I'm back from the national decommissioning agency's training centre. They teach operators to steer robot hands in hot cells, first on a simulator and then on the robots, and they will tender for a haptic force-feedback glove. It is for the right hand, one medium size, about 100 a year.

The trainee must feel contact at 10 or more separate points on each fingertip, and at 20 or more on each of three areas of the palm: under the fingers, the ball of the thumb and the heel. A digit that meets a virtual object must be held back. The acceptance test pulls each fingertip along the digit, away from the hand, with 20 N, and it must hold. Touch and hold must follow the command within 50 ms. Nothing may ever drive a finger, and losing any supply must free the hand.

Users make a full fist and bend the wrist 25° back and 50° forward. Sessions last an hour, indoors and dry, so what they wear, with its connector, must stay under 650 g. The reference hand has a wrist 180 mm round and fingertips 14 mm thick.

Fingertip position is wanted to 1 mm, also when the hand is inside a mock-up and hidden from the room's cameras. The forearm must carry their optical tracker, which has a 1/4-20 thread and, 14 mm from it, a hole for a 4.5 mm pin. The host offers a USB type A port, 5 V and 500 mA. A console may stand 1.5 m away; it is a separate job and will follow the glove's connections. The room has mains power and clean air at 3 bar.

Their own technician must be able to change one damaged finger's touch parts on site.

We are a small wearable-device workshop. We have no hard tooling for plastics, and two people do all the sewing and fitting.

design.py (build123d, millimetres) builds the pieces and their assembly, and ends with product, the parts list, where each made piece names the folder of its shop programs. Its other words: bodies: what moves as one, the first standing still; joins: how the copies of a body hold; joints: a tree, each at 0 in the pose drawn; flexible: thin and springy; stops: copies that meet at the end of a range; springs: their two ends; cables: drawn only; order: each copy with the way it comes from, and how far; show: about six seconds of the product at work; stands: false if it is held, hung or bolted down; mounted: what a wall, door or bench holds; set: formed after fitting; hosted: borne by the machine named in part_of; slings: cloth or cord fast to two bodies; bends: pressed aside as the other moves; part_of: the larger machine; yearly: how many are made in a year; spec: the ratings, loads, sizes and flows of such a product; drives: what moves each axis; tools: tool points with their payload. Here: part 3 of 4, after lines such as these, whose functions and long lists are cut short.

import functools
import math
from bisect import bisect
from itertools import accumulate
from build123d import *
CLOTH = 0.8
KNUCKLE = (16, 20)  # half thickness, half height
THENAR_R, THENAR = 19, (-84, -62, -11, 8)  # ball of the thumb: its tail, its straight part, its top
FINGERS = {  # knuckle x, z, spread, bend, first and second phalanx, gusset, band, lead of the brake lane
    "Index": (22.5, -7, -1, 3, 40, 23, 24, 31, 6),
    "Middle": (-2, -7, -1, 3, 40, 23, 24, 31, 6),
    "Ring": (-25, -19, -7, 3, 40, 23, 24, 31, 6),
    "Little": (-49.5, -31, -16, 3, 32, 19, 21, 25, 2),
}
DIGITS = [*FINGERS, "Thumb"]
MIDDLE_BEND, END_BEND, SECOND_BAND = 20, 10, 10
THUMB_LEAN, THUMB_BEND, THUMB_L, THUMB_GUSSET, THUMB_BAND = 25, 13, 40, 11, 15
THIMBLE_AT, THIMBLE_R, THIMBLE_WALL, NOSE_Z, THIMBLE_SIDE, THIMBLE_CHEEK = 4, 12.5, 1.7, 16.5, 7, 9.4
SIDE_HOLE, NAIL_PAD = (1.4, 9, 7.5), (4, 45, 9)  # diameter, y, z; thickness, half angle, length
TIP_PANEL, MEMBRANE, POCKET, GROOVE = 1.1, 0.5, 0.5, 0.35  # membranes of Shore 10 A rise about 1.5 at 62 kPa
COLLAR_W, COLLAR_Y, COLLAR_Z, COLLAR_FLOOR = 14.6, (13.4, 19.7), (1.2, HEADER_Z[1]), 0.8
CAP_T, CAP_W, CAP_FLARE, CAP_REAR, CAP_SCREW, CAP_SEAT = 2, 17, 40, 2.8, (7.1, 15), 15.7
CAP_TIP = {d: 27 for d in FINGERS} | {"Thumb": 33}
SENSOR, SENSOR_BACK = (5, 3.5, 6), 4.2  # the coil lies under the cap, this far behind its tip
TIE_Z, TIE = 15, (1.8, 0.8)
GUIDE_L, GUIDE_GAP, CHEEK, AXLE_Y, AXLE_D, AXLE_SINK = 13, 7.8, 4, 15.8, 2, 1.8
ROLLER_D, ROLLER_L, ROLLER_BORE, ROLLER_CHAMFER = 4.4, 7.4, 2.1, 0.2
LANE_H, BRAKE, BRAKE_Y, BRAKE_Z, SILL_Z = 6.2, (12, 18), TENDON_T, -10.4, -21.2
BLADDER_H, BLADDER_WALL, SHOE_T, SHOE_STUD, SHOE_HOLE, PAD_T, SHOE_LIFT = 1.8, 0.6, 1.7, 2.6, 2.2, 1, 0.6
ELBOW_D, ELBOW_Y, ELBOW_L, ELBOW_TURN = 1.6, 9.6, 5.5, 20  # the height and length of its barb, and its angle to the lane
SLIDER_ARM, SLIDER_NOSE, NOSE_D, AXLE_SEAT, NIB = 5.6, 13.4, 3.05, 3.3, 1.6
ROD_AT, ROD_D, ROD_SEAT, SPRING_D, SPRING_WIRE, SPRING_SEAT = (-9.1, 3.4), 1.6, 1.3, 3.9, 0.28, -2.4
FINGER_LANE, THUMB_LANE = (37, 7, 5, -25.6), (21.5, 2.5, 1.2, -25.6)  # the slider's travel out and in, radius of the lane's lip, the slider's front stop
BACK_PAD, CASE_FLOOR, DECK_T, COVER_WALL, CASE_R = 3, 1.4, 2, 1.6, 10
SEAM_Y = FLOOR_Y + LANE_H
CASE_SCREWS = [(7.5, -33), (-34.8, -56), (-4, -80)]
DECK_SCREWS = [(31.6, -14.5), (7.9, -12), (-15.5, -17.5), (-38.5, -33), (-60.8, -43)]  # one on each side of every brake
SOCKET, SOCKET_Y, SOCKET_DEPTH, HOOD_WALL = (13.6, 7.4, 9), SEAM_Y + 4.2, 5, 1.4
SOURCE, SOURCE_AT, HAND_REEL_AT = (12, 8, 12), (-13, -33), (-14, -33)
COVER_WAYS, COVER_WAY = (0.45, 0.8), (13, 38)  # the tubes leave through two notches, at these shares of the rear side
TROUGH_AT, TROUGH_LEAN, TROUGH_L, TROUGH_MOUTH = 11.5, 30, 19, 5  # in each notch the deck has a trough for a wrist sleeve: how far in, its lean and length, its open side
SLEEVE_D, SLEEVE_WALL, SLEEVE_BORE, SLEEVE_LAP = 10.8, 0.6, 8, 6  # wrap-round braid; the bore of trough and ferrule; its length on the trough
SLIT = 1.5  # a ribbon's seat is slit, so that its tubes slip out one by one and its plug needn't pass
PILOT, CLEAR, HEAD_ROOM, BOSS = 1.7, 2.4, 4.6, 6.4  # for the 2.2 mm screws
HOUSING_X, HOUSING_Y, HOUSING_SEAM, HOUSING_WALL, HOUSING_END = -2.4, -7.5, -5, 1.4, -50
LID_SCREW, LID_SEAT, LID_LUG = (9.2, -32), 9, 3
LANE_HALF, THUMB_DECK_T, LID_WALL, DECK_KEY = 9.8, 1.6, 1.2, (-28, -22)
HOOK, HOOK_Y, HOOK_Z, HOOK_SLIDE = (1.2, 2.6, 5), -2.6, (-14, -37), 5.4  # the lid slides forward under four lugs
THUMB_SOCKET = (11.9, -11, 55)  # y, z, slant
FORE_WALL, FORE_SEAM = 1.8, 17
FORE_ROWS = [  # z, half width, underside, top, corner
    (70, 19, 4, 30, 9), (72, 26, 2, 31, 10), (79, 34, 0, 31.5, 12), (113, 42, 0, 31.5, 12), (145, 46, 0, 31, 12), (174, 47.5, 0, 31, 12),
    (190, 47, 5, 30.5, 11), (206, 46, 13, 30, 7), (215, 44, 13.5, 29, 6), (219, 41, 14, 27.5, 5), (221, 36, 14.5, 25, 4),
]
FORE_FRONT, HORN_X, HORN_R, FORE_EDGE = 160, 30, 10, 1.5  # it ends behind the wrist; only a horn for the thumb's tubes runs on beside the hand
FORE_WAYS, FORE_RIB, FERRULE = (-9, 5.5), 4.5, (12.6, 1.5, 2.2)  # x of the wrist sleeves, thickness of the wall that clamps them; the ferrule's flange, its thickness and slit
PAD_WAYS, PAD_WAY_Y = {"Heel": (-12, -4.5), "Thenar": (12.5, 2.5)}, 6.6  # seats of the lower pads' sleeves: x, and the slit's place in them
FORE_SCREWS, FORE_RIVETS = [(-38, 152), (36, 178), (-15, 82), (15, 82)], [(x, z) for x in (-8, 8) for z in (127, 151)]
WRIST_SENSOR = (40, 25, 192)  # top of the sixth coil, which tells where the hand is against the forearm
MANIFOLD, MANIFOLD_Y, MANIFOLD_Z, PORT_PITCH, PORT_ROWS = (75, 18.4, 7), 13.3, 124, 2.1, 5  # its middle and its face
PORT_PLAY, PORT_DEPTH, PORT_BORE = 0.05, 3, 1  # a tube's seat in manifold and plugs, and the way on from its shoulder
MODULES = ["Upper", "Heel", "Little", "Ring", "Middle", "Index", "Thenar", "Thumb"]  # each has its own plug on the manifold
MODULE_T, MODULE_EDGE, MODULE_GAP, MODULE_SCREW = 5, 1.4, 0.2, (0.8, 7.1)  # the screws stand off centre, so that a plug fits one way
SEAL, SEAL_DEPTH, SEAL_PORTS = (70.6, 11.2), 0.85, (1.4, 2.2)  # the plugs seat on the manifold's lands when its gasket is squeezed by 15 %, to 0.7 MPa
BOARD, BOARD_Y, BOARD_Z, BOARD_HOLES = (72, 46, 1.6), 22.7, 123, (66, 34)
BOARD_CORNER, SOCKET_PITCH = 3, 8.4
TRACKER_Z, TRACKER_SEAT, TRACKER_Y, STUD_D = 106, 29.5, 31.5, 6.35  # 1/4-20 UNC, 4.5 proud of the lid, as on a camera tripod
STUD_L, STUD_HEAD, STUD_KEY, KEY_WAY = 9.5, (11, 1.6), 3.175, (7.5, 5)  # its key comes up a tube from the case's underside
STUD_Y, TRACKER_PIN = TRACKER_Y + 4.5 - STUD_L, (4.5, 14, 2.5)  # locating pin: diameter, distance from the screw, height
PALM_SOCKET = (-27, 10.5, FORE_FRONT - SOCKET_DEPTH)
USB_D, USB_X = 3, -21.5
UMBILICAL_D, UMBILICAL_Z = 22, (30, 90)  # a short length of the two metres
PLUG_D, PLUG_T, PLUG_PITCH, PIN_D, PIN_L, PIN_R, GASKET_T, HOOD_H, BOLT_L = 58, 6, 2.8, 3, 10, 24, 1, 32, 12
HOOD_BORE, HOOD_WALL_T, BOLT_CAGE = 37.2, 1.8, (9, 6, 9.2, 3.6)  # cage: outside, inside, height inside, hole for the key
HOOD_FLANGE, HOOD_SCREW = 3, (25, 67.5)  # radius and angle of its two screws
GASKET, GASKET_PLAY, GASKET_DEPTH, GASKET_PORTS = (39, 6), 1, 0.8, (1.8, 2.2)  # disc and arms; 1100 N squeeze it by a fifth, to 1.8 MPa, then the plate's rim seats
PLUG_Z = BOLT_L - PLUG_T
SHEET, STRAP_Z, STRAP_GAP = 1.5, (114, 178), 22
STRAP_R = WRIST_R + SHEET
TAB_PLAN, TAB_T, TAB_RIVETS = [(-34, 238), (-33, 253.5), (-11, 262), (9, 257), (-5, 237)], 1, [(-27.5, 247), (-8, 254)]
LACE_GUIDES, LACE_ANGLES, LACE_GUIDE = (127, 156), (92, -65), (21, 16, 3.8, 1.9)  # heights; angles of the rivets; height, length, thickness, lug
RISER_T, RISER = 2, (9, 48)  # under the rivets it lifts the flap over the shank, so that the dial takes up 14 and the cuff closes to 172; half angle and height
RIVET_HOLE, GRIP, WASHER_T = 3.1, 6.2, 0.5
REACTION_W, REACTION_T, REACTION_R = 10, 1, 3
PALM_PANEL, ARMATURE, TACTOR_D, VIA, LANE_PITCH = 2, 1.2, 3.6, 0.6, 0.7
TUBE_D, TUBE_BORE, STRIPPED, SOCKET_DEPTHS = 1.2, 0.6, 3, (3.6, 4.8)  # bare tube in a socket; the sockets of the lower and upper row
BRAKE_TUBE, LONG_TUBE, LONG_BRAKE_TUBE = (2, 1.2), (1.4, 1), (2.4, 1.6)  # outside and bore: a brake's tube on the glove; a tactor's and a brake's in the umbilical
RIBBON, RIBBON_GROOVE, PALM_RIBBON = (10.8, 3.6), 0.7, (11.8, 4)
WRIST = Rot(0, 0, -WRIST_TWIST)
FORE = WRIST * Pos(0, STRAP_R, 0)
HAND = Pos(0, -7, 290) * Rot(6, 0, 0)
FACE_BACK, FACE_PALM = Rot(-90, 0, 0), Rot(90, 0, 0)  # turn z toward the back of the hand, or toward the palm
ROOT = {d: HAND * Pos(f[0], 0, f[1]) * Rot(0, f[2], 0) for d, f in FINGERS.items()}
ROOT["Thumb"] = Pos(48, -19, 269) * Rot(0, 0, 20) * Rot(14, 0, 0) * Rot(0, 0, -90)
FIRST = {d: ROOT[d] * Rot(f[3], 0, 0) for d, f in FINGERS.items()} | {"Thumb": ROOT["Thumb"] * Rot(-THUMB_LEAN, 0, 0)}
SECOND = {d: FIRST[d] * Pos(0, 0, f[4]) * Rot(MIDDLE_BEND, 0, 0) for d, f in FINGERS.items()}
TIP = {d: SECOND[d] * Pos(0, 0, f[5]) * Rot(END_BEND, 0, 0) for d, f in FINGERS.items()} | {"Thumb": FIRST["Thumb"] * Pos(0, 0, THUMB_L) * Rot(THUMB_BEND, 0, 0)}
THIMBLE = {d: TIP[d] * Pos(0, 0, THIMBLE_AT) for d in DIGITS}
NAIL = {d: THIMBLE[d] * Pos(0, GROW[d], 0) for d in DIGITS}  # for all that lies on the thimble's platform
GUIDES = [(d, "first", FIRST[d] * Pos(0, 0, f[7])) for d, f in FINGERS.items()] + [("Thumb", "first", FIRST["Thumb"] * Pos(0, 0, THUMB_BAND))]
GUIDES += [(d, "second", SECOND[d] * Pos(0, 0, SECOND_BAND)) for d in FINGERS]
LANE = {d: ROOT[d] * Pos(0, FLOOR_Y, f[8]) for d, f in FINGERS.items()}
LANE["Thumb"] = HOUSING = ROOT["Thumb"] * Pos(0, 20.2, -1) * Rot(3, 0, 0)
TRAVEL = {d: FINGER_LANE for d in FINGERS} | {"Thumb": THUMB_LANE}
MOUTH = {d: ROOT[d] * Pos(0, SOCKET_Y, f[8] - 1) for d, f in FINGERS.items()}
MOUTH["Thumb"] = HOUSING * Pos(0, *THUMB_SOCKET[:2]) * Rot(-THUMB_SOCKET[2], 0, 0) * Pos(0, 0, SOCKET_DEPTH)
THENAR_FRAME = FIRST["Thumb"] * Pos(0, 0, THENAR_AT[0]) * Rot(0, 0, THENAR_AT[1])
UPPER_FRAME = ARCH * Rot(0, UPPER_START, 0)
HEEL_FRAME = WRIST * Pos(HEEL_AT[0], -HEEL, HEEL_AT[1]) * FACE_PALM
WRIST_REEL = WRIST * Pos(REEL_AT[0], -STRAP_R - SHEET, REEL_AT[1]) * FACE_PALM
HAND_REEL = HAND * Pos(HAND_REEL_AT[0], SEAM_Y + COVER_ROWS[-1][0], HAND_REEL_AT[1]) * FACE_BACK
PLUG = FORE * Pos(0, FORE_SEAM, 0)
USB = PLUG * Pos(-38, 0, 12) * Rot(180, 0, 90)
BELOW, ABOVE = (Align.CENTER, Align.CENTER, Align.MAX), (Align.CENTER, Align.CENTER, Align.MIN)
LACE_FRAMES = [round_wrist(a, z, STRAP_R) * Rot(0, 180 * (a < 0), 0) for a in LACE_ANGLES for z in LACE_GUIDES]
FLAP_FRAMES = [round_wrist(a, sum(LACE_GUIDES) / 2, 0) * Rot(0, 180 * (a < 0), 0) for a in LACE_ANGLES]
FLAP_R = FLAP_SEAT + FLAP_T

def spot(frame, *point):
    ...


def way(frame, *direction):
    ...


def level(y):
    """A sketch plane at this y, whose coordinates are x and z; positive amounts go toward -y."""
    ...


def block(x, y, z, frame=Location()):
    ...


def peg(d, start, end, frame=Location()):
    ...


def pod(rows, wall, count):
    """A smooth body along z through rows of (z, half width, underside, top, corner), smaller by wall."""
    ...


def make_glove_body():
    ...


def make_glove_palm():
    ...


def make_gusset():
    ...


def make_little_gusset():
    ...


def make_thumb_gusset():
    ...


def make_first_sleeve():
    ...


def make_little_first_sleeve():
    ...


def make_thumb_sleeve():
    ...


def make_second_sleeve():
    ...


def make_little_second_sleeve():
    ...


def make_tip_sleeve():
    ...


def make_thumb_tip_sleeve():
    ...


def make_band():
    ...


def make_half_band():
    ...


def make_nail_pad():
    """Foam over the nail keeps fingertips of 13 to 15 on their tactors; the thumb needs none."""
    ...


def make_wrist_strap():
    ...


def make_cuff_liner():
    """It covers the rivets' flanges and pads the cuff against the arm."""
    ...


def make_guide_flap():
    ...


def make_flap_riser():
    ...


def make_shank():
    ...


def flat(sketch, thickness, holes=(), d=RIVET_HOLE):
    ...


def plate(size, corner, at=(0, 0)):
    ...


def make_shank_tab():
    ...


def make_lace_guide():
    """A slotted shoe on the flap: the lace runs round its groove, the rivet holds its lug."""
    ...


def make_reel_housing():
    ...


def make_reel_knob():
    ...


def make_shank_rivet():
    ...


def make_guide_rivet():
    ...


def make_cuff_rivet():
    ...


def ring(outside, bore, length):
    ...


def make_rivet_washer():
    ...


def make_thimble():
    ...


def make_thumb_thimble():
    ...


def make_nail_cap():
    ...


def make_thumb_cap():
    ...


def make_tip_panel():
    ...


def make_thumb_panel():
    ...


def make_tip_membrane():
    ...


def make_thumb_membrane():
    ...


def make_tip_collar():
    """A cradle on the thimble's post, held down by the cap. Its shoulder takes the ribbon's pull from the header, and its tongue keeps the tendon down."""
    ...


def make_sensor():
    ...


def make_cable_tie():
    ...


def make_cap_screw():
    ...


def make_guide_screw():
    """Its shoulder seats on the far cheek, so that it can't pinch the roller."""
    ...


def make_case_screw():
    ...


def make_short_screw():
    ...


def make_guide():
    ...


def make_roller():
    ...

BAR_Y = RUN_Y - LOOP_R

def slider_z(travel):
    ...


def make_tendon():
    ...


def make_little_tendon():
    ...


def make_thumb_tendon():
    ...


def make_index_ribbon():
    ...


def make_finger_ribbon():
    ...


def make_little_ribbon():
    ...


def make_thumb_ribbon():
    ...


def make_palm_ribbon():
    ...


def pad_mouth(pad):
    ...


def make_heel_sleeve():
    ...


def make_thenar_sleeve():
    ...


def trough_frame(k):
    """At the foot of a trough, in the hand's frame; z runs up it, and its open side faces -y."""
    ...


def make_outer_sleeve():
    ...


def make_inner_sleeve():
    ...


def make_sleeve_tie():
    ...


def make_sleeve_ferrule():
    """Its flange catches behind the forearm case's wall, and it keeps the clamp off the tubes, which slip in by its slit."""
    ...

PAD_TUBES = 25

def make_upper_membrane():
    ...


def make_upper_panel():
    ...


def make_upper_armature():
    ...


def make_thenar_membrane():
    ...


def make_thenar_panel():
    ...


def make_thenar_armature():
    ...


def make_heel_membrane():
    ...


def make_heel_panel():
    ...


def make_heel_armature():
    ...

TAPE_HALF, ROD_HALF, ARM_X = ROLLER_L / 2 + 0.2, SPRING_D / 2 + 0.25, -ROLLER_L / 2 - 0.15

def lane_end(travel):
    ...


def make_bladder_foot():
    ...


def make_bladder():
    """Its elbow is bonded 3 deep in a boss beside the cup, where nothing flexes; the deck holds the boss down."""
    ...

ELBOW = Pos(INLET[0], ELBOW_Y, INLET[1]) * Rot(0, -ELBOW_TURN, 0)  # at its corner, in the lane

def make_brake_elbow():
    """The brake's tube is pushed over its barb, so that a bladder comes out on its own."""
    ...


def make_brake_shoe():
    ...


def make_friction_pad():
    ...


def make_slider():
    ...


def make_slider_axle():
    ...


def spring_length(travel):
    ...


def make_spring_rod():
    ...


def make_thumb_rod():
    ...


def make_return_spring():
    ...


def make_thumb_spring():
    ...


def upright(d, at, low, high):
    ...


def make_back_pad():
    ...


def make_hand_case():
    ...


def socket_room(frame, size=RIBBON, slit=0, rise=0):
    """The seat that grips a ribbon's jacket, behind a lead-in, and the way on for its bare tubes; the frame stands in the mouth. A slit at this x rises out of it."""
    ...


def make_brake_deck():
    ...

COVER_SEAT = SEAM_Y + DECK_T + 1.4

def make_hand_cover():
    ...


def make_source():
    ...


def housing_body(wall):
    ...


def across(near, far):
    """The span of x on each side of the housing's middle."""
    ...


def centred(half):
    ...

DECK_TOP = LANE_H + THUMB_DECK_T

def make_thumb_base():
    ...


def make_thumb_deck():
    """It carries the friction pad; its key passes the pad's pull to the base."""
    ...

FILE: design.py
def make_thumb_lid():
    """Hooked under the base's lugs, it takes the brake's thrust; the two screws keep it from sliding back."""
    y, z = LID_SCREW
    with BuildPart() as attic:
        add(block(centred(LID_SEAT - LID_WALL), (LANE_H, 20), (HOUSING_END, z + LID_LUG + 0.2 + HOOK_SLIDE)))
        add(housing_body(HOUSING_WALL), mode=Mode.INTERSECT)
    with BuildPart() as lid:
        add(housing_body(0))
        add(block((-30, 30), (-30, HOUSING_SEAM), (-60, 1)), mode=Mode.SUBTRACT)
        add(block(centred(LANE_HALF + 0.2), (HOUSING_SEAM, DECK_TOP + 0.1), (-60, 1)), mode=Mode.SUBTRACT)
        add(attic.part, mode=Mode.SUBTRACT)
        add([block(x, (LANE_H + 0.1, y), (z - LID_LUG, z + LID_LUG)) for x in across(LID_SEAT - LID_WALL, LANE_HALF + 0.6)])  # lugs under the screws
        for hook in HOOK_Z:
            sides, top, front = centred(LANE_HALF + HOOK[0] + 0.2), HOOK_Y + HOOK[1] + 0.2, hook + HOOK[2] + HOOK_SLIDE + 0.2
            add([block(sides, (HOOK_Y - 0.2, top), (hook - 0.1, front)), block(sides, (HOUSING_SEAM, top), (hook + HOOK_SLIDE - 0.2, front))], mode=Mode.SUBTRACT)
        add([socket_room(HOUSING.inverse() * MOUTH["Thumb"]), block((-SLIT / 2, SLIT / 2), (LANE_H, 20), (THUMB_SOCKET[1] - 2, 1))], mode=Mode.SUBTRACT)
        add([block((-6.4, 5.4), (LANE_H, 12), (z, THUMB_SOCKET[1] - 1)), block(centred(3), (LANE_H, 12), (-60, z))], mode=Mode.SUBTRACT)  # way of the tubes
        add(peg(CLEAR, (-20, y, z), (20, y, z)), mode=Mode.SUBTRACT)
        add([peg(HEAD_ROOM, (x[0], y, z), (x[1], y, z)) for x in across(LID_SEAT, 20)], mode=Mode.SUBTRACT)
    return lid.part


REACTION_AT = (THENAR_R, HOUSING_Y, -47)
REACTION_PLAN = [(0, 5), (-7, 5), (-43, -7), (-40, -16.5), (-8.5, -5), (0, -5)]
REACTION_TAB = 24


def make_reaction_strap():
    """It passes under the housing's tail and is sewn to the ball of the thumb."""
    with BuildPart() as strap:
        with BuildSketch(Plane.XY.offset(-REACTION_W / 2)):
            with BuildLine():
                tab = Line((-REACTION_TAB - REACTION_R, -REACTION_T / 2), (-REACTION_R, -REACTION_T / 2))
                JernArc(tab @ 1, tab % 1, REACTION_R + REACTION_T / 2, -90)
            trace(line_width=REACTION_T)
        extrude(amount=REACTION_W, dir=(0, 0, 1))
        with BuildSketch(Plane.YZ):
            with Locations((-REACTION_R - REACTION_T, 0)):
                Polygon(*REACTION_PLAN, align=None)
        extrude(amount=REACTION_T, dir=(1, 0, 0))
    return strap.part


# ---- Forearm case: y is 0 on the back of the wrist strap
@functools.cache
def fore_body(wall):
    """The case's shape, smaller by wall; in front it leaves the wrist and the hand case room to bend back."""
    with BuildPart() as body:
        add(pod(FORE_ROWS, wall, 40))
        with BuildSketch(level(2 * FORE_ROWS[0][3])):
            with Locations((HORN_X + wall, FORE_FRONT - wall)):
                RectangleRounded(120, 120, HORN_R + wall, align=(Align.MAX, Align.MIN))
        extrude(amount=80, mode=Mode.SUBTRACT)
        if not wall:
            fillet(body.edges(Select.NEW), FORE_EDGE)
    return body.part


FORE_FLOOR = GRIP - SHEET - CLOTH - 2 * WASHER_T
BOARD_POSTS = [(s * BOARD_HOLES[0] / 2, BOARD_Z + t * BOARD_HOLES[1] / 2) for s in (-1, 1) for t in (-1, 1)]
MANIFOLD_FRAME = FORE * Pos(0, MANIFOLD_Y, MANIFOLD_Z)  # the board keeps it in its cradle
CLAMP_Z = FORE_SCREWS[-1][1]
PALM_MOUTH = Pos(PALM_SOCKET) * Pos(0, 0, SOCKET_DEPTH)


def fore_half(low, high, inside):
    with BuildPart() as ribs:
        add(inside)
        add(block((-40, 19), (0, 40), (CLAMP_Z - BOSS / 2 + 0.1, CLAMP_Z + BOSS / 2 + 0.1)))  # clamps the umbilical and the USB lead
        add([upright(BOSS, at, 0, 40) for at in FORE_SCREWS])
        add(block((-21, 21), (0, 40), (FORE_FRONT - FORE_RIB, FORE_FRONT)))  # clamps the sleeves
        add(fore_body(FORE_WALL / 2), mode=Mode.INTERSECT)
    with BuildPart() as half:
        add(fore_body(0))
        add(fore_body(FORE_WALL), mode=Mode.SUBTRACT)
        add(ribs.part)
        add(block((-60, 60), (low, high), (0, 300)), mode=Mode.INTERSECT)
        add(peg(UMBILICAL_D - 0.6, (0, FORE_SEAM, 0), (0, FORE_SEAM, UMBILICAL_Z[1])), mode=Mode.SUBTRACT)
        add([peg(d, (USB_X, FORE_SEAM, 60), (USB_X, FORE_SEAM, z)) for d, z in ((USB_D + 0.2, CLAMP_Z - 1), (USB_D - 0.4, CLAMP_Z + BOSS))], mode=Mode.SUBTRACT)
        add([peg(SLEEVE_D - 0.3, (x, FORE_SEAM, FORE_FRONT - FORE_RIB), (x, FORE_SEAM, FORE_FRONT + 1)) for x in FORE_WAYS], mode=Mode.SUBTRACT)
    return half.part


def make_forearm_case():
    wide, high, long = MANIFOLD
    cradles = [block(sorted((s * (wide / 2 - 1.5), s * (wide / 2 + 4))), (0, FORE_SEAM), (MANIFOLD_Z - long - 1.6, MANIFOLD_Z + 1.6)) for s in (-1, 1)]
    socket = block((-SOCKET[0] / 2 - 2, SOCKET[0] / 2 + 1), (-20, SOCKET[1] / 2), (-SOCKET[2], 0), PALM_MOUTH)
    with BuildPart() as case:
        add(fore_half(-1, FORE_SEAM, [*cradles, socket, *(upright(5, at, 0, FORE_SEAM) for at in BOARD_POSTS)]))
        add([upright(5, at, FORE_SEAM, BOARD_Y) for at in BOARD_POSTS])
        add([upright(10, at, 1, FORE_FLOOR) for at in FORE_RIVETS])
        add(upright(KEY_WAY[0], (0, TRACKER_Z), 1, BOARD_Y))  # keeps the tracker screw's key off the tubes
        add(upright(KEY_WAY[1], (0, TRACKER_Z), -1, BOARD_Y), mode=Mode.SUBTRACT)
        add(block((-wide / 2 - 0.1, wide / 2 + 0.1), (MANIFOLD_Y - high / 2, 30), (MANIFOLD_Z - long - 0.1, MANIFOLD_Z + 0.1)), mode=Mode.SUBTRACT)
        add([upright(RIVET_HOLE, at, -1, 5) for at in FORE_RIVETS], mode=Mode.SUBTRACT)
        add([upright(PILOT, at, BOARD_Y - 7, BOARD_Y) for at in BOARD_POSTS] + [upright(PILOT, at, FORE_SEAM - 9, FORE_SEAM) for at in FORE_SCREWS], mode=Mode.SUBTRACT)
        add(socket_room(PALM_MOUTH, PALM_RIBBON, rise=FORE_SEAM), mode=Mode.SUBTRACT)
        for pad, (_, slit) in PAD_WAYS.items():
            add(socket_room(pad_mouth(pad), PALM_RIBBON, slit, FORE_SEAM), mode=Mode.SUBTRACT)
    return case.part


def make_forearm_lid():
    x, y, z = WRIST_SENSOR
    seat = block((x - SENSOR[0] / 2, x + SENSOR[0] / 2), (y, 40), (z - SENSOR[2] / 2, z + SENSOR[2] / 2))
    with BuildPart() as lid:
        add(fore_half(FORE_SEAM, 40, [seat, upright(22, (0, TRACKER_Z), STUD_Y, 40), block((-20, 20), (TRACKER_SEAT - 1.8, 40), (TRACKER_Z, TRACKER_Z + 32))]))
        with BuildSketch(level(TRACKER_SEAT)):  # keyhole seat of the optical tracker
            with Locations((0, TRACKER_Z)):
                Circle(9)
                with BuildSketch(mode=Mode.PRIVATE) as fan:
                    Polygon((-7, 4), (7, 4), (16, 36), (-16, 36), align=None)
                    Circle(30, mode=Mode.INTERSECT)
                add(fan.sketch)
        extrude(amount=5, dir=(0, 1, 0), mode=Mode.SUBTRACT)
        add(upright(STUD_HEAD[0], (0, TRACKER_Z), TRACKER_SEAT, TRACKER_Y))  # the tracker is drawn down on this land
        add(upright(TRACKER_PIN[0], (0, TRACKER_Z + TRACKER_PIN[1]), TRACKER_SEAT, TRACKER_Y + TRACKER_PIN[2]))
        chamfer(lid.edges().sort_by(Axis.Y)[-1], 0.5)
        add(upright(STUD_D + 0.25, (0, TRACKER_Z), 0, 40), mode=Mode.SUBTRACT)
        for at in FORE_SCREWS:
            add([upright(CLEAR, at, 0, 40), upright(HEAD_ROOM, at, FORE_SEAM + 2.5, 40)], mode=Mode.SUBTRACT)
        add(block((HORN_X + 4, 50), (0, FORE_SEAM + 6), (208, 230)), mode=Mode.SUBTRACT)  # way in for the thumb's tubes
    return lid.part

def make_tracker_stud():
    """A screw that turns freely, captive between lid and board; it draws the tracker down over the pin."""
    with BuildPart() as stud:
        Cylinder(STUD_D / 2, STUD_L, align=ABOVE)
        chamfer(stud.edges().sort_by(Axis.Z)[-1], 0.6)
        Cylinder(STUD_HEAD[0] / 2, STUD_HEAD[1], align=BELOW)
        with BuildSketch(Plane.XY.offset(-STUD_HEAD[1])):
            RegularPolygon(STUD_KEY / 2, 6, major_radius=False)
        extrude(amount=3, mode=Mode.SUBTRACT)
    return stud.part


# ---- Manifold: the umbilical is bonded into its back, and each digit and pad has a plug on its face
def module_columns(module):
    return 3 if module in DIGITS else PAD_TUBES // PORT_ROWS


def module_width(module):
    return (module_columns(module) - 1) * PORT_PITCH + 2 * MODULE_EDGE


def module_ports(module):
    """The places of its tactors' ports, and of a digit's brake port, which takes the room of four."""
    columns = module_columns(module)
    grid = [((i - columns // 2) * PORT_PITCH, (j - PORT_ROWS // 2) * PORT_PITCH) for j in range(PORT_ROWS) for i in range(columns)]
    return ([p for p in grid if p[0] > 0 or p[1] <= 0], [(-PORT_PITCH / 2, 1.5 * PORT_PITCH)]) if module in DIGITS else (grid, [])


MODULE_ENDS = [0, *accumulate(module_width(m) + MODULE_GAP for m in MODULES)]
MODULE_X = {m: (a + b - MODULE_ENDS[-1]) / 2 for m, a, b in zip(MODULES, MODULE_ENDS, MODULE_ENDS[1:])}
MODULE_SCREWS = [(MODULE_SCREW[0], s * MODULE_SCREW[1]) for s in (-1, 1)]
MANIFOLD_PORTS = [[(MODULE_X[m] + x, y) for m in MODULES for x, y in module_ports(m)[kind]] for kind in (0, 1)]
MANIFOLD_SCREWS = [(MODULE_X[m] + x, y) for m in MODULES for x, y in MODULE_SCREWS]
MODULE_THREAD, MODULE_HOLE, SEAL_PLAY, SEAL_CORNER = 1.6, 1.7, (0.8, 0.2), 1.6
GLOVE_TUBES, LONG_TUBES = [(TUBE_D, PORT_BORE), BRAKE_TUBE], [LONG_TUBE, LONG_BRAKE_TUBE]


def drilled(places, d, start, end):
    return [peg(d, (*at, start), (*at, end)) for at in places]


def ported(blank, places, tubes, back, face):
    """Each tube is bonded into the back, against a shoulder, and its way runs on to the face; back and face are heights."""
    with BuildPart() as piece:
        add(blank)
        for spots, (outside, bore) in zip(places, tubes):
            if spots:
                add(drilled(spots, bore, back, face), mode=Mode.SUBTRACT)
                add(drilled(spots, outside + PORT_PLAY, back, back + math.copysign(PORT_DEPTH, face - back)), mode=Mode.SUBTRACT)
    return piece.part


def make_manifold():
    with BuildPart() as manifold:
        Box(*MANIFOLD, align=BELOW)
        with BuildSketch():
            RectangleRounded(SEAL[0] + SEAL_PLAY[0], SEAL[1] + SEAL_PLAY[1], SEAL_CORNER)
        extrude(amount=-SEAL_DEPTH, mode=Mode.SUBTRACT)
        with Locations(*MANIFOLD_SCREWS):
            Hole(MODULE_THREAD / 2)
    return ported(manifold.part, MANIFOLD_PORTS, LONG_TUBES, -MANIFOLD[2], 0)


def gasket(outline, places, holes):
    with BuildPart() as sheet:
        add(flat(outline, GASKET_T))
        for spots, d in zip(places, holes):
            add(drilled(spots, d, 0, GASKET_T), mode=Mode.SUBTRACT)
    return sheet.part


def make_manifold_gasket():
    return gasket(plate(SEAL, SEAL_CORNER), MANIFOLD_PORTS, SEAL_PORTS)


def module_plug(module):
    with BuildPart() as plug:
        Box(module_width(module), MANIFOLD[1], MODULE_T, align=ABOVE)
        add(drilled(MODULE_SCREWS, MODULE_HOLE, 0, MODULE_T), mode=Mode.SUBTRACT)
    return ported(plug.part, module_ports(module), GLOVE_TUBES, MODULE_T, 0)


def make_digit_plug():
    return module_plug("Index")


def make_pad_plug():
    return module_plug("Heel")


def make_module_screw():
    return cap_head(MODULE_THREAD, 10, 3, 1.5)


BOARD_SCREWS = [(x, BOARD_Z - z) for x, z in BOARD_POSTS]
BOARD_KEY_WAY = (0, BOARD_Z - TRACKER_Z)


def make_tracking_board():
    with BuildPart() as board:
        add(flat(plate(BOARD[:2], BOARD_CORNER), BOARD[2], BOARD_SCREWS, CLEAR))
        add(drilled([BOARD_KEY_WAY], KEY_WAY[1], 0, BOARD[2]), mode=Mode.SUBTRACT)
    return board.part


# ---- Umbilical and console plug
def polar(radius, angle):
    return radius * math.cos(math.radians(angle)), radius * math.sin(math.radians(angle))


def packed(pitch):
    """Close-packed places round the middle, row by row."""
    return [(pitch * (i + j / 2), pitch * j * math.sin(math.radians(60))) for j in range(-8, 9) for i in range(-12, 13)]


def make_umbilical():
    """Six rings of tactor tubes; the brakes' lie on five sides of their hexagon, and the last three tactors' on the sixth."""
    pitch = LONG_TUBE[0]
    side = 6 * pitch * math.sin(math.radians(60))
    core = [p for p in packed(pitch) if all(Vector(p).dot(Vector(polar(1, a))) < side + 0.01 for a in range(30, 360, 60))]
    with BuildPart() as bundle:
        Cylinder(UMBILICAL_D / 2, UMBILICAL_Z[1] - UMBILICAL_Z[0], align=ABOVE)
        with Locations(*core, *((x * pitch, side + pitch) for x in (-1, 0, 1))):
            Hole(LONG_TUBE[1] / 2)
        with PolarLocations(side + (pitch + LONG_BRAKE_TUBE[0]) / 2, len(DIGITS), 150, 300):
            Hole(LONG_BRAKE_TUBE[1] / 2)
    return bundle.part


PLUG_FIELD = sorted(((x - PLUG_PITCH / 2, y) for x, y in packed(PLUG_PITCH)), key=lambda p: (round(math.hypot(*p), 3), p))[: sum(map(len, MANIFOLD_PORTS))]
PLUG_BRAKES = [min(PLUG_FIELD, key=lambda p: math.dist(p, polar(16, 18 + 72 * k))) for k in range(len(DIGITS))]
PLUG_PORTS = [[p for p in PLUG_FIELD if p not in PLUG_BRAKES], PLUG_BRAKES]
PIN_ANGLES = (45, 135, 225, 305)  # one is offset, so that the plug fits one way
PINS, PLUG_BOLTS, BOLT_HOLE, PIN_HOLE = [polar(PIN_R, a) for a in PIN_ANGLES], [polar(PIN_R, a) for a in range(0, 360, 90)], 3.4, 2.98
HOOD_SCREWS = [polar(HOOD_SCREW[0], HOOD_SCREW[1] + a) for a in (0, 180)]


def gasket_plan(more):
    """The field of ports, and an arm to each pin; the rim stays bare."""
    with BuildSketch() as plan:
        Circle((GASKET[0] + more) / 2)
        for pin, angle in zip(PINS, PIN_ANGLES):
            with Locations(Vector(pin) / 2):
                SlotCenterToCenter(PIN_R, GASKET[1] + more, rotation=angle)
    return plan.sketch


def make_plug_plate():
    with BuildPart() as disc:
        Cylinder(PLUG_D / 2, PLUG_T, align=ABOVE)
        add(flat(gasket_plan(GASKET_PLAY), GASKET_DEPTH), mode=Mode.SUBTRACT)
        add(drilled(PINS, PIN_HOLE, 0, PLUG_T) + drilled(PLUG_BOLTS, BOLT_HOLE, 0, PLUG_T) + drilled(HOOD_SCREWS, 3, 0, PLUG_T), mode=Mode.SUBTRACT)
    return ported(disc.part, PLUG_PORTS, LONG_TUBES, PLUG_T, 0)


def make_plug_gasket():
    """It clings to the pins, and peels off."""
    return gasket(gasket_plan(0), [*PLUG_PORTS, PINS], [*GASKET_PORTS, PIN_D - 0.1])


def make_plug_pin():
    return ring(PIN_D, 0, PIN_L)


def make_anchor_ring():
    """It lies behind the clamp and takes the umbilical's pull."""
    return ring(UMBILICAL_D + 2.8, UMBILICAL_D + 0.06, 4)


def make_plug_hood():
    """It is fast to the umbilical's braid and screwed to the plate, and pushes back with the braid to bare the joints. It cages the bolts' heads with room to back out."""
    neck, bore, (cage, room, high, key) = UMBILICAL_D / 2 + 0.03, HOOD_BORE / 2, BOLT_CAGE
    with BuildPart() as hood:
        with BuildSketch(Plane.XZ):
            Polygon(
                (bore, 0), (PLUG_D / 2, 0), (PLUG_D / 2, HOOD_FLANGE), (bore + HOOD_WALL_T, HOOD_FLANGE), (bore + HOOD_WALL_T, high + 0.8), (neck + HOOD_WALL_T, HOOD_H - 6),
                (neck + HOOD_WALL_T, HOOD_H), (neck, HOOD_H), (neck, HOOD_H - 6.8), (bore, high), align=None,
            )
        revolve(axis=Axis.Z)
        with Locations(*((x, y, 0) for x, y in PLUG_BOLTS)):
            Cylinder(cage / 2, high + HOOD_WALL_T, align=ABOVE)
            Cylinder(room / 2, high, align=ABOVE, mode=Mode.SUBTRACT)  # the bolts bear on the plate, not on the resin
            Cylinder(key / 2, HOOD_H, align=ABOVE, mode=Mode.SUBTRACT)
        add(drilled(HOOD_SCREWS, BOLT_HOLE, 0, HOOD_FLANGE), mode=Mode.SUBTRACT)
    return hood.part


def cap_head(d, length, head, key):
    with BuildPart() as bolt:
        Cylinder(d / 2, length, align=BELOW)
        Cylinder(head / 2, d, align=ABOVE)
        with BuildSketch(Plane.XY.offset(d)):
            RegularPolygon(key / 2, 6, major_radius=False)
        extrude(amount=-0.55 * d, mode=Mode.SUBTRACT)
    return bolt.part


def make_plug_bolt():
    return cap_head(3, BOLT_L, 5.5, 2.5)


def make_hood_screw():
    return cap_head(3, 8, 5.5, 2.5)


def make_usb_plug():
    with BuildPart() as plug:
        Box(16, 8, 20, align=BELOW)
        fillet(plug.edges().filter_by(Axis.Z), 2.4)
        with Locations((0, 0, -20)):
            Cone(2.2, 3.2, 8, align=BELOW)
        Box(12, 4.5, 12, align=ABOVE)  # USB type A
        with Locations((0, 1, 3)):
            Box(11.4, 1.9, 9, align=ABOVE, mode=Mode.SUBTRACT)
    return plug.part


# ---- Places of the copies
FOUR = list(FINGERS)
LONG = FOUR[:3]
ALONG_X = Rot(0, 90, 0)
CAP_SCREWS = [NAIL[d] * Pos(s * CAP_SCREW[0], COLLAR_Y[1] + CAP_T - 1.3, CAP_SCREW[1]) * FACE_BACK for d in DIGITS for s in (-1, 1)]
CUFF_SEATS = [frame * Pos(0, STRAP_R - FLAP_R - LACE_GUIDE[3], 0) * FACE_PALM for frame in LACE_FRAMES] + [FORE * Pos(x, FORE_FLOOR, z) * FACE_BACK for x, z in FORE_RIVETS]
CUFF_FEET = [seat * Pos(0, 0, WASHER_T - GRIP - RISER_T * (k < len(LACE_FRAMES))) for k, seat in enumerate(CUFF_SEATS)]
TAB_SEATS = [WRIST * Pos(x, -STRAP_R - SHEET - TAB_T, z) * FACE_PALM for x, z in TAB_RIVETS]
CASE_SCREW_SEATS = [HAND * Pos(x, COVER_SEAT, z) * FACE_BACK for x, z in CASE_SCREWS] + [FORE * Pos(x, FORE_SEAM + 2.5, z) * FACE_BACK for x, z in FORE_SCREWS]
SHORT_SCREW_SEATS = [HAND * Pos(x, SEAM_Y + DECK_T, z) * FACE_BACK for x, z in DECK_SCREWS] + [FORE * Pos(x, BOARD_Y + BOARD[2], z) * FACE_BACK for x, z in BOARD_POSTS]
SHORT_SCREW_SEATS += [HOUSING * Pos(HOUSING_X + s * LID_SEAT, *LID_SCREW) * Rot(0, 90 * s, 0) for s in (-1, 1)]
BOARD_FRAME = FORE * Pos(0, BOARD_Y, BOARD_Z) * FACE_BACK


def in_brake(digit, y):
    return LANE[digit] * Pos(0, y, BRAKE_Z) * FACE_BACK


def on_rod(digit, z):
    return LANE[digit] * Pos(*ROD_AT, z)


def on_axle(digit, x):
    return LANE[digit] * Pos(x, BAR_Y, slider_z(TRAVEL[digit]) - SLIDER_ARM / 2) * ALONG_X


def copies(piece, places):
    return [place * piece for place in places]


if __name__ == "__main__":
    assembly = Compound(children=[
        make_glove_body(),  # Glove body-1
        make_glove_palm(),  # Glove palm-1
        *copies(make_gusset(), [FIRST[d] for d in LONG]),  # Gusset
        FIRST["Little"] * make_little_gusset(),  # Little gusset-1
        FIRST["Thumb"] * make_thumb_gusset(),  # Thumb gusset-1
        *copies(make_first_sleeve(), [FIRST[d] for d in LONG]),  # First sleeve
        FIRST["Little"] * make_little_first_sleeve(),  # Little first sleeve-1
        FIRST["Thumb"] * make_thumb_sleeve(),  # Thumb sleeve-1
        *copies(make_second_sleeve(), [SECOND[d] for d in LONG]),  # Second sleeve
        SECOND["Little"] * make_little_second_sleeve(),  # Little second sleeve-1
        *copies(make_tip_sleeve(), [TIP[d] for d in FOUR]),  # Tip sleeve
        TIP["Thumb"] * make_thumb_tip_sleeve(),  # Thumb tip sleeve-1
        *copies(make_nail_pad(), [TIP[d] * Pos(0, 0, THIMBLE_AT + 1.2 + NAIL_PAD[2] / 2) * Rot(0, 0, 180) for d in FOUR]),  # Nail pad
        *copies(make_band(), [g[2] for g in GUIDES[:4]]),  # Band
        *copies(make_half_band(), [g[2] * Rot(0, 0, 180) for g in GUIDES[4:]]),  # Half band
        *copies(make_guide(), [g[2] for g in GUIDES]),  # Guide
        *copies(make_roller(), [g[2] * Pos(-ROLLER_L / 2, AXLE_Y, 0) * ALONG_X for g in GUIDES] + [on_axle(d, -ROLLER_L / 2) for d in DIGITS]),  # Roller
        *copies(make_guide_screw(), [g[2] * Pos(GUIDE_GAP / 2 + CHEEK - AXLE_SINK, AXLE_Y, 0) * ALONG_X for g in GUIDES]),  # Guide screw
        *copies(make_thimble(), [THIMBLE[d] for d in FOUR]),  # Thimble
        *copies(make_tip_panel(), [THIMBLE[d] for d in FOUR]),  # Tip panel
        *copies(make_tip_membrane(), [THIMBLE[d] for d in FOUR]),  # Tip membrane
        THIMBLE["Thumb"] * make_thumb_thimble(),  # Thumb thimble-1
        THIMBLE["Thumb"] * make_thumb_panel(),  # Thumb panel-1
        THIMBLE["Thumb"] * make_thumb_membrane(),  # Thumb membrane-1
        *copies(make_tip_collar(), NAIL.values()),  # Tip collar
        *copies(make_nail_cap(), [NAIL[d] for d in FOUR]),  # Nail cap
        NAIL["Thumb"] * make_thumb_cap(),  # Thumb cap-1
        *copies(make_cap_screw(), CAP_SCREWS),  # Cap screw
        *copies(make_sensor(), [NAIL[d] * Pos(0, COLLAR_Y[1] - SENSOR[1] / 2, CAP_TIP[d] - SENSOR_BACK) for d in DIGITS] + [FORE * Pos(WRIST_SENSOR) * Pos(0, -SENSOR[1] / 2, 0)]),  # Sensor
        NAIL["Thumb"] * Pos(0, 0, TIE_Z) * make_cable_tie(),  # Cable tie-1
        *copies(make_tendon(), [ROOT[d] for d in LONG]),  # Tendon
        ROOT["Little"] * make_little_tendon(),  # Little tendon-1
        ROOT["Thumb"] * make_thumb_tendon(),  # Thumb tendon-1
        ROOT["Index"] * make_index_ribbon(),  # Index ribbon-1
        *copies(make_finger_ribbon(), [ROOT["Middle"], ROOT["Ring"]]),  # Finger ribbon
        ROOT["Little"] * make_little_ribbon(),  # Little ribbon-1
        ROOT["Thumb"] * make_thumb_ribbon(),  # Thumb ribbon-1
        make_palm_ribbon(),  # Palm ribbon-1
        WRIST * make_heel_sleeve(),  # Heel sleeve-1
        WRIST * make_thenar_sleeve(),  # Thenar sleeve-1
        FORE * make_outer_sleeve(),  # Outer sleeve-1
        FORE * make_inner_sleeve(),  # Inner sleeve-1
        *copies(make_sleeve_tie(), [HAND * trough_frame(k) * Pos(0, 0, TROUGH_L - SLEEVE_LAP / 2) for k in range(len(COVER_WAYS))]),  # Sleeve tie
        *copies(make_sleeve_ferrule(), [FORE * Pos(x, FORE_SEAM, FORE_FRONT - FORE_RIB) for x in FORE_WAYS]),  # Sleeve ferrule
        *copies(make_bladder_foot(), [in_brake(d, BRAKE_Y) for d in DIGITS]),  # Bladder foot
        *copies(make_bladder(), [in_brake(d, BRAKE_Y + MEMBRANE) for d in DIGITS]),  # Bladder
        *copies(make_brake_elbow(), [LANE[d] * ELBOW for d in DIGITS]),  # Brake elbow
        *copies(make_brake_shoe(), [in_brake(d, BRAKE_Y + MEMBRANE + BLADDER_H) for d in DIGITS]),  # Brake shoe
        *copies(make_friction_pad(), [in_brake(d, LANE_H - PAD_T) for d in DIGITS]),  # Friction pad
        *copies(make_slider(), [LANE[d] * Pos(0, 0, slider_z(TRAVEL[d])) for d in DIGITS]),  # Slider
        *copies(make_slider_axle(), [on_axle(d, ARM_X - AXLE_SEAT) for d in DIGITS]),  # Slider axle
        *copies(make_spring_rod(), [on_rod(d, lane_end(FINGER_LANE) - ROD_SEAT) for d in FOUR]),  # Spring rod
        on_rod("Thumb", lane_end(THUMB_LANE) - ROD_SEAT) * make_thumb_rod(),  # Thumb rod-1
        *copies(make_return_spring(), [on_rod(d, SPRING_SEAT - spring_length(FINGER_LANE)) for d in FOUR]),  # Return spring
        on_rod("Thumb", SPRING_SEAT - spring_length(THUMB_LANE)) * make_thumb_spring(),  # Thumb spring-1
        HAND * Pos(0, KNUCKLE[0], 0) * FACE_BACK * make_back_pad(),  # Back pad-1
        HAND * make_hand_case(),  # Hand case-1
        HAND * make_brake_deck(),  # Brake deck-1
        HAND * make_hand_cover(),  # Hand cover-1
        HAND * Pos(SOURCE_AT[0], SEAM_Y + DECK_T + SOURCE[1] / 2, SOURCE_AT[1]) * make_source(),  # Source coil-1
        HOUSING * make_thumb_base(),  # Thumb base-1
        HOUSING * make_thumb_deck(),  # Thumb deck-1
        HOUSING * make_thumb_lid(),  # Thumb lid-1
        HOUSING * Pos(*REACTION_AT) * make_reaction_strap(),  # Reaction strap-1
        UPPER_FRAME * make_upper_membrane(),  # Upper membrane-1
        UPPER_FRAME * make_upper_panel(),  # Upper panel-1
        UPPER_FRAME * make_upper_armature(),  # Upper armature-1
        THENAR_FRAME * make_thenar_membrane(),  # Thenar membrane-1
        THENAR_FRAME * make_thenar_panel(),  # Thenar panel-1
        THENAR_FRAME * make_thenar_armature(),  # Thenar armature-1
        HEEL_FRAME * make_heel_membrane(),  # Heel membrane-1
        HEEL_FRAME * Pos(0, 0, MEMBRANE) * make_heel_panel(),  # Heel panel-1
        WRIST * Pos(0, ARMATURE - STRAP_R, 0) * FACE_PALM * make_heel_armature(),  # Heel armature-1
        WRIST * make_wrist_strap(),  # Wrist strap-1
        WRIST * make_shank(),  # Shank-1
        WRIST * Pos(0, -STRAP_R - SHEET, 0) * FACE_PALM * make_shank_tab(),  # Shank tab-1
        *copies(make_rivet_washer(), TAB_SEATS + [seat * Pos(0, 0, -ARMATURE - SHEET - TAB_T - WASHER_T) for seat in TAB_SEATS]),  # Rivet washer
        *copies(make_shank_rivet(), [seat * Pos(0, 0, WASHER_T) for seat in TAB_SEATS]),  # Shank rivet
        *copies(make_rivet_washer(), CUFF_SEATS + CUFF_FEET),  # Cuff washer
        *copies(make_guide_rivet(), [foot * Rot(180, 0, 0) for foot in CUFF_FEET[: len(LACE_FRAMES)]]),  # Guide rivet
        *copies(make_cuff_rivet(), [foot * Rot(180, 0, 0) for foot in CUFF_FEET[len(LACE_FRAMES) :]]),  # Cuff rivet
        *copies(make_flap_riser(), FLAP_FRAMES),  # Flap riser
        *copies(make_guide_flap(), FLAP_FRAMES),  # Guide flap
        *copies(make_lace_guide(), [frame * Pos(0, STRAP_R - FLAP_R, 0) for frame in LACE_FRAMES]),  # Lace guide
        WRIST * make_cuff_liner(),  # Cuff liner-1
        *copies(make_reel_housing(), [WRIST_REEL, HAND_REEL]),  # Reel housing
        *copies(make_reel_knob(), [WRIST_REEL, HAND_REEL]),  # Reel knob
        FORE * make_forearm_case(),  # Forearm case-1
        FORE * make_forearm_lid(),  # Forearm lid-1
        FORE * Pos(0, STUD_Y, TRACKER_Z) * FACE_BACK * make_tracker_stud(),  # Tracker stud-1
        MANIFOLD_FRAME * make_manifold(),  # Manifold-1
        MANIFOLD_FRAME * Pos(0, 0, -SEAL_DEPTH) * make_manifold_gasket(),  # Manifold gasket-1
        *copies(make_digit_plug(), [MANIFOLD_FRAME * Pos(MODULE_X[d], 0, 0) for d in DIGITS]),  # Digit plug
        *copies(make_pad_plug(), [MANIFOLD_FRAME * Pos(MODULE_X[m], 0, 0) for m in MODULES if m not in DIGITS]),  # Pad plug
        *copies(make_module_screw(), [MANIFOLD_FRAME * Pos(*at, MODULE_T) for at in MANIFOLD_SCREWS]),  # Module screw
        BOARD_FRAME * make_tracking_board(),  # Tracking board-1
        *copies(make_case_screw(), CASE_SCREW_SEATS),  # Case screw
        *copies(make_short_screw(), SHORT_SCREW_SEATS),  # Short screw
        PLUG * Pos(0, 0, UMBILICAL_Z[0]) * make_umbilical(),  # Umbilical-1
        PLUG * Pos(0, 0, CLAMP_Z + BOSS / 2 + 0.1) * make_anchor_ring(),  # Anchor ring-1
        PLUG * Pos(0, 0, PLUG_Z + PLUG_T) * make_plug_hood(),  # Plug hood-1
        PLUG * Pos(0, 0, PLUG_Z) * make_plug_plate(),  # Plug plate-1
        PLUG * Pos(0, 0, PLUG_Z + GASKET_DEPTH - GASKET_T) * make_plug_gasket(),  # Plug gasket-1
        *copies(make_plug_pin(), [PLUG * Pos(*at, BOLT_L - PIN_L) for at in PINS]),  # Plug pin
        *copies(make_plug_bolt(), [PLUG * Pos(*at, BOLT_L) for at in PLUG_BOLTS]),  # Plug bolt
        *copies(make_hood_screw(), [PLUG * Pos(*at, BOLT_L + HOOD_FLANGE) for at in HOOD_SCREWS]),  # Hood screw
        USB * make_usb_plug(),  # USB plug-1
    ])


# ---- Product
def xyz(vector):
    return [round(v, 3) for v in vector]


def many(name, count, first=1):
    return [f"{name}-{n}" for n in range(first, first + count)]


def copy_of(digit, name, **others):
    """A digit's copy of a piece; others names the digits that have a piece of their own."""
    sharing = [d for d in DIGITS if d not in others]
    return f"{others[digit]}-1" if digit in others else f"{name}-{sharing.index(digit) + 1}"


OWN = {
    "Gusset": dict(Little="Little gusset", Thumb="Thumb gusset"),
    "First sleeve": dict(Little="Little first sleeve", Thumb="Thumb sleeve"),
    "Second sleeve": dict(Little="Little second sleeve"),
    "Tendon": dict(Little="Little tendon", Thumb="Thumb tendon"),
    "Finger ribbon": dict(Index="Index ribbon", Little="Little ribbon", Thumb="Thumb ribbon"),
    "Tip sleeve": dict(Thumb="Thumb tip sleeve"),
    "Thimble": dict(Thumb="Thumb thimble"),
    "Tip panel": dict(Thumb="Thumb panel"),
    "Tip membrane": dict(Thumb="Thumb membrane"),
    "Nail cap": dict(Thumb="Thumb cap"),
    "Spring rod": dict(Thumb="Thumb rod"),
    "Return spring": dict(Thumb="Thumb spring"),
}


def of(digit, *names):
    return [copy_of(digit, name, **OWN.get(name, {})) for name in names]


def made(material, finish, *names, **words):
    return {name: {"folder": name.lower().replace(" ", "_"), "material": material, "finish": finish, **words} for name in names}


def own_thread(d, pitch, length, plain=0):
    return [{"male": True, "d": d, "pitch": -pitch, "from": [0, 0, -plain], "to": [0, 0, -length]}]


def hinge(name, on, moves, frame, axis, limits, flexes, **words):
    """A joint of the wearer's hand, where the sleeve folds."""
    return {"name": name, "type": "hinge", "on": on, "moves": moves, "at": xyz(frame.position), "axis": xyz(way(frame, *axis)), "range": list(limits), "flexes": flexes, "holds_by": "hand", **words}


def room_to_spread(finger):
    neighbours = [other for other in FOUR if abs(FOUR.index(other) - FOUR.index(finger)) == 1]
    return {f"{finger.lower()} base": 15} | {f"{other.lower()} base": 80 for other in neighbours}


def put(names, frame, direction, travel):
    return {"put": [names] if isinstance(names, str) else list(names), "from": xyz(way(frame, *direction)), "travel": travel}


def each(names, frame, direction, travel):
    return [put(name, frame, direction, travel) for name in names]


def laid_in(name, how="threaded"):
    return {"put": [name], "in_place": how}


def group(name, steps, frame, direction, travel):
    return [{"group": name, "steps": steps}, put("@" + name, frame, direction, travel)]


X, Y, Z, DOWN, REAR = (1, 0, 0), (0, 1, 0), (0, 0, 1), (0, -1, 0), (0, 0, -1)
BASE_RANGE, MIDDLE_RANGE, END_RANGE, SPREAD, THUMB_RANGES = 90, 100, 70, 20, (55, 80)
BRAKE_KPA, BRAKE_MS, SHOE_ARM = 240, 23, (BRAKE[1] - BLADDER_WALL) / 2  # through 2 m of 1.6 bore the bladder has nine tenths of its pressure after 25 ms, and holds 22 N from two thirds; it vents in 37 ms, and a tactor fills in 29
BRAKE_N = round(BRAKE_KPA * (BRAKE[0] - 3 * BLADDER_WALL) * (BRAKE[1] - 3 * BLADDER_WALL) / 1000)  # 40 N; a friction of 0.6 on the pad alone holds the tendon's 22 N
BRAKE_NM, SHOE_TILT = round(BRAKE_N * SHOE_ARM / 1000, 2), round(math.degrees(SHOE_LIFT / (2 * SHOE_ARM)))
GRASP = {"base": 28, "middle": 32, "end": 22, "tendon": 12.2}
THUMB_GRASP = {"base": 12, "end": 28, "tendon": 5.5}

bodies, joints, joins, stops, springs, slings, bends, drives, flows = {"hand": ["Glove body-1", "Glove palm-1"]}, [], [], [], [], [], [], [], []

for n, d in enumerate(DIGITS, 1):
    name, lane, travel = d.lower(), LANE[d], TRAVEL[d]
    gusset, first, tip, thimble, panel, membrane, collar, cap, sensor = of(d, "Gusset", "First sleeve", "Tip sleeve", "Thimble", "Tip panel", "Tip membrane", "Tip collar", "Nail cap", "Sensor")
    strip, air, slider, axle, rod, spring = of(d, "Tendon", "Finger ribbon", "Slider", "Slider axle", "Spring rod", "Return spring")
    roller = f"Roller-{len(GUIDES) + n}"
    foot, bladder, elbow, shoe, pad = of(d, "Bladder foot", "Bladder", "Brake elbow", "Brake shoe", "Friction pad")
    case, deck, socket = ("Thumb base-1", "Thumb deck-1", "Thumb lid-1") if d == "Thumb" else ("Hand case-1", "Brake deck-1", "Brake deck-1")
    bodies[f"{name} first"] = [first]
    bodies[f"{name} tip"] = [tip, thimble, panel, membrane, collar, cap, sensor, *many("Cap screw", 2, 2 * n - 1)]
    bodies[f"{name} slider"] = [slider, axle]
    bodies[f"{name} slider roller"] = [roller]
    bodies[f"{name} shoe"] = [shoe]
    if d == "Thumb":
        last = first
        joints += [
            hinge("thumb base", "hand", "thumb first", FIRST[d], X, (0, THUMB_RANGES[0]), first),
            hinge("thumb end", "thumb first", "thumb tip", TIP[d], X, (-THUMB_BEND, THUMB_RANGES[1] - THUMB_BEND), tip),
        ]
    else:
        (last,), bend = of(d, "Second sleeve"), FINGERS[d][3]
        bodies |= {f"{name} root": [gusset], f"{name} second": [last]}
        joints += [
            hinge(f"{name} spread", "hand", f"{name} root", ROOT[d], Y, (-SPREAD, SPREAD), gusset, after=room_to_spread(d)),
            hinge(f"{name} base", f"{name} root", f"{name} first", FIRST[d], X, (-bend, BASE_RANGE - bend), first),
            hinge(f"{name} middle", f"{name} first", f"{name} second", SECOND[d], X, (-MIDDLE_BEND, MIDDLE_RANGE - MIDDLE_BEND), last),
            hinge(f"{name} end", f"{name} second", f"{name} tip", TIP[d], X, (-END_BEND, END_RANGE - END_BEND), tip),
        ]
        bodies[f"{name} tip"].append(f"Nail pad-{n}")
        joins += [[last, first, "sew"], [f"Nail pad-{n}", tip, "glue"], [gusset, "Glove body-1", "sew"]]
    joints += [
        {"name": f"{name} tendon", "type": "slide", "on": "hand", "moves": f"{name} slider", "at": xyz(on_rod(d, slider_z(travel)).position), "axis": xyz(way(lane, *Z)), "range": [-travel[1], travel[0]], "holds_by": "load"},
        {"name": f"{name} slider roller", "type": "hinge", "on": f"{name} slider", "moves": f"{name} slider roller", "at": xyz(on_axle(d, 0).position), "axis": xyz(way(lane, *X))},
        {"name": f"{name} brake", "type": "hinge", "on": "hand", "moves": f"{name} shoe", "at": xyz(spot(lane, 0, BRAKE_Y + MEMBRANE + BLADDER_H - BLADDER_WALL / 2, BRAKE_Z - SHOE_ARM)), "axis": xyz(-way(lane, *X)), "range": [0, SHOE_TILT], "flexes": bladder},
    ]
    drives.append({"joint": f"{name} brake", "by": [bladder, shoe], "rated": BRAKE_NM, "peak": BRAKE_NM, "speed": round(1000 * SHOE_TILT / BRAKE_MS)})
    stops += [{"joint": f"{name} tendon", "at": at, "between": [slider, case]} for at in (-travel[1], travel[0])]
    springs.append({"copy": spring, "from": [f"{name} slider", xyz(on_rod(d, SPRING_SEAT - spring_length(travel)).position)], "to": ["hand", xyz(on_rod(d, SPRING_SEAT).position)]})
    slings += [[strip, "hand", f"{name} tip"], [air, "hand", f"{name} tip"]]
    joins += [
        [gusset, "Glove palm-1", "sew"], [first, gusset, "sew"], [tip, last, "sew"], [thimble, tip, "glue"], [membrane, panel, "glue"], [panel, air, "glue"], [air, socket, "press"],
        [sensor, cap, "glue"], [strip, thimble, "press"], [strip, case, "press"], [bladder, foot, "glue"], [elbow, bladder, "glue"], [bladder, shoe, "press"], [pad, deck, "glue"], [axle, slider, "glue"],
    ]
    bends += [[tip, thimble], [last, thimble], [strip, thimble], [strip, roller], [strip, axle], [strip, shoe], [first, "Upper panel-1"]]
    flows.append({"of": "air", "bar": BRAKE_KPA / 100, "in": xyz(spot(lane * ELBOW, 0, 0, 1.5 - ELBOW_L)), "out": xyz(spot(lane, 0, BRAKE_Y + MEMBRANE + BRAKE_TUBE[1] / 2, BRAKE_Z)), "bore": BRAKE_TUBE[1]})
CUFF_RIVETS, WRIST_SLEEVES = many("Guide rivet", len(LACE_FRAMES)) + many("Cuff rivet", len(FORE_RIVETS)), ["Outer sleeve-1", "Inner sleeve-1"]
BANDS = many("Band", 4) + many("Half band", 5)
for k, (d, where, frame) in enumerate(GUIDES, 1):
    body, band = f"{d.lower()} {where}", BANDS[k - 1]
    joins += [[band, bodies[body][0], "sew"], [f"Guide-{k}", band, "glue"]]
    bodies[body] += [band, f"Guide-{k}", f"Guide screw-{k}"]
    bodies[f"{body} roller"] = [f"Roller-{k}"]
    joints.append({"name": f"{body} roller", "type": "hinge", "on": body, "moves": f"{body} roller", "at": xyz(spot(frame, 0, AXLE_Y, 0)), "axis": xyz(way(frame, *X))})
    bends += [[*of(d, "Tendon"), f"{piece}-{k}"] for piece in ("Guide", "Roller")] + [[*of(d, "Gusset"), f"Guide-{k}"]] * (where == "first")
bodies["thumb tip"].append("Cable tie-1")
bends += [["Gusset-2", "Guide-1"], ["Gusset-2", "Guide-3"], ["Gusset-2", "Guide screw-3"], *([f"Glove {side}-1", guide] for side in ("body", "palm") for guide in many("Guide", 2, 3))]  # cloth that is pressed aside
bends += [["Gusset-3", "Guide-4"], ["Palm ribbon-1", "Little first sleeve-1"], ["Palm ribbon-1", "Band-4"], ["Palm ribbon-1", "Guide-4"]]  # the little finger folds over the palm's ribbon
for k, (name, frame) in enumerate((("wrist dial", WRIST_REEL), ("hand dial", HAND_REEL)), 1):
    bodies[name] = [f"Reel knob-{k}"]
    joints.append({"name": name, "type": "hinge", "on": "hand", "moves": name, "at": xyz(frame.position), "axis": xyz(way(frame, *REAR)), "holds_by": [f"Reel housing-{k}", f"Reel knob-{k}"]})
for pad in ("Upper", "Thenar", "Heel"):  # tacked to the glove through the corners of all three layers
    joins += [[f"{pad} membrane-1", "Glove palm-1", "sew"], [f"{pad} panel-1", f"{pad} membrane-1", "glue"], [f"{pad} armature-1", f"{pad} panel-1", "glue"]]
joins += [
    ["Back pad-1", "Glove body-1", "sew"], ["Hand case-1", "Back pad-1", "glue"], ["Source coil-1", "Brake deck-1", "glue"], ["Reel housing-2", "Hand cover-1", "glue"],
    ["Reaction strap-1", "Glove palm-1", "sew"], ["Thumb base-1", "Reaction strap-1", "glue"], ["Thumb base-1", "Glove palm-1", "glue"],
    ["Glove palm-1", "Glove body-1", "sew"], ["Wrist strap-1", "Glove body-1", "sew"], ["Cuff liner-1", "Glove body-1", "sew"], ["Reel housing-1", "Shank-1", "sew"],
    *([f"Flap riser-{k}", other, "sew"] for k in (1, 2) for other in ("Wrist strap-1", f"Guide flap-{k}")),
    *([rivet, f"Cuff washer-{k}", "stake"] for k, rivet in enumerate(CUFF_RIVETS, 1)),
    *([braid, other, how] for braid in ("Heel sleeve-1", "Thenar sleeve-1") for other, how in (("Wrist strap-1", "sew"), ("Forearm case-1", "press"))),
    *(join for k, braid in enumerate(WRIST_SLEEVES, 1) for join in ([f"Sleeve tie-{k}", braid, "tie"], [braid, "Brake deck-1", "clamp"], [braid, f"Sleeve ferrule-{k}", "glue"], ["Forearm lid-1", braid, "clamp"])),
    ["Shank-1", "Wrist strap-1", "sew"],  # to the thumb-side end only: the other end slides under it as the lace tightens
    ["Palm ribbon-1", "Upper panel-1", "glue"], ["Palm ribbon-1", "Forearm case-1", "press"], ["Sensor-6", "Forearm lid-1", "glue"], ["Cable tie-1", "Thumb cap-1", "tie"],
    ["Forearm lid-1", "Umbilical-1", "clamp"], ["Anchor ring-1", "Umbilical-1", "glue"], ["Plug hood-1", "Umbilical-1", "glue"],
    *([pin, other, "press"] for pin in many("Plug pin", 4) for other in ("Plug plate-1", "Plug gasket-1")),
]

# Order of assembly
order = [{"put": ["Glove body-1"]}, put("Glove palm-1", Location(), DOWN, 60)]
for d in DIGITS:
    order += each(of(d, "Gusset", "First sleeve"), FIRST[d], Z, 60)
    if d in FOUR:
        order += each(of(d, "Second sleeve"), SECOND[d], Z, 30)
        order += group(f"{d.lower()} tip sleeve", [{"put": of(d, "Tip sleeve")}, *each(of(d, "Nail pad"), TIP[d], REAR, 25)], TIP[d], Z, 30)
    else:
        order += each(of(d, "Tip sleeve"), TIP[d], Z, 30)
for k, (d, where, frame) in enumerate(GUIDES, 1):
    order += [laid_in(BANDS[k - 1], "wound") if k <= len(FOUR) else put(BANDS[k - 1], frame, Y, 20)]
    order += group(f"guide {k}", [{"put": [f"Guide-{k}"]}, put(f"Roller-{k}", frame, Z, 15), put(f"Guide screw-{k}", frame, X, 20)], frame, Y, 20)
for pad, frame in (("Upper", UPPER_FRAME), ("Thenar", THENAR_FRAME)):
    order += group(f"{pad.lower()} pad", [{"put": [f"{pad} membrane-1"]}, *each([f"{pad} panel-1", f"{pad} armature-1"], frame, DOWN, 20)], frame, DOWN, 30)
order += [laid_in("Wrist strap-1", "wound")]
order += group("shank", [
    {"put": ["Heel membrane-1"]}, *each(["Heel panel-1", "Heel armature-1", "Shank-1", "Shank tab-1"], WRIST, DOWN, 30),
    put(many("Rivet washer", 2), WRIST, DOWN, 10), put(many("Rivet washer", 2, 3), WRIST, Y, 10), put(many("Shank rivet", 2), WRIST, DOWN, 10),
], WRIST, DOWN, 30)
order += [put(["Reel housing-1", "Reel knob-1"], WRIST, DOWN, 20), *(put(f"{layer}-{k}", frame, DOWN, 15) for k, frame in enumerate(FLAP_FRAMES, 1) for layer in ("Flap riser", "Guide flap"))]


def rivet_steps(k):
    """The inner washer and the rivet come up the cuff, and the end is rolled over the outer washer."""
    inward = [xyz(way(CUFF_SEATS[k - 1], 0, 0, -10)), [0, 0, -60]]
    return [{"put": [f"Cuff washer-{len(CUFF_SEATS) + k}"], "path": inward}, {"put": [CUFF_RIVETS[k - 1]], "path": inward}, put(f"Cuff washer-{k}", CUFF_SEATS[k - 1], Z, 30)]


for k, frame in enumerate(LACE_FRAMES, 1):
    order += [put(f"Lace guide-{k}", frame, DOWN, 15), *rivet_steps(k)]


def brake_steps(digit):
    lane, roller = LANE[digit], f"Roller-{len(GUIDES) + DIGITS.index(digit) + 1}"
    slider = [{"put": of(digit, "Slider")}, *each([*of(digit, "Slider axle"), roller], lane, X, 15), *each(of(digit, "Return spring"), lane, Z, 20), *each(of(digit, "Spring rod"), lane, REAR, 90)]
    return [*each(of(digit, "Bladder foot", "Bladder", "Brake elbow", "Brake shoe"), lane, Y, 15), *group(f"{digit.lower()} slider", slider, lane, Y, 15)]


order += [put("Back pad-1", HAND, Y, 20), put("Reaction strap-1", HOUSING, X, 40)]
order += group("finger brakes", [{"put": ["Hand case-1"]}, *(step for d in FOUR for step in brake_steps(d))], HAND, Y, 40)
order += group("thumb brake", [{"put": ["Thumb base-1"]}, *brake_steps("Thumb")], HOUSING, Y, 40)
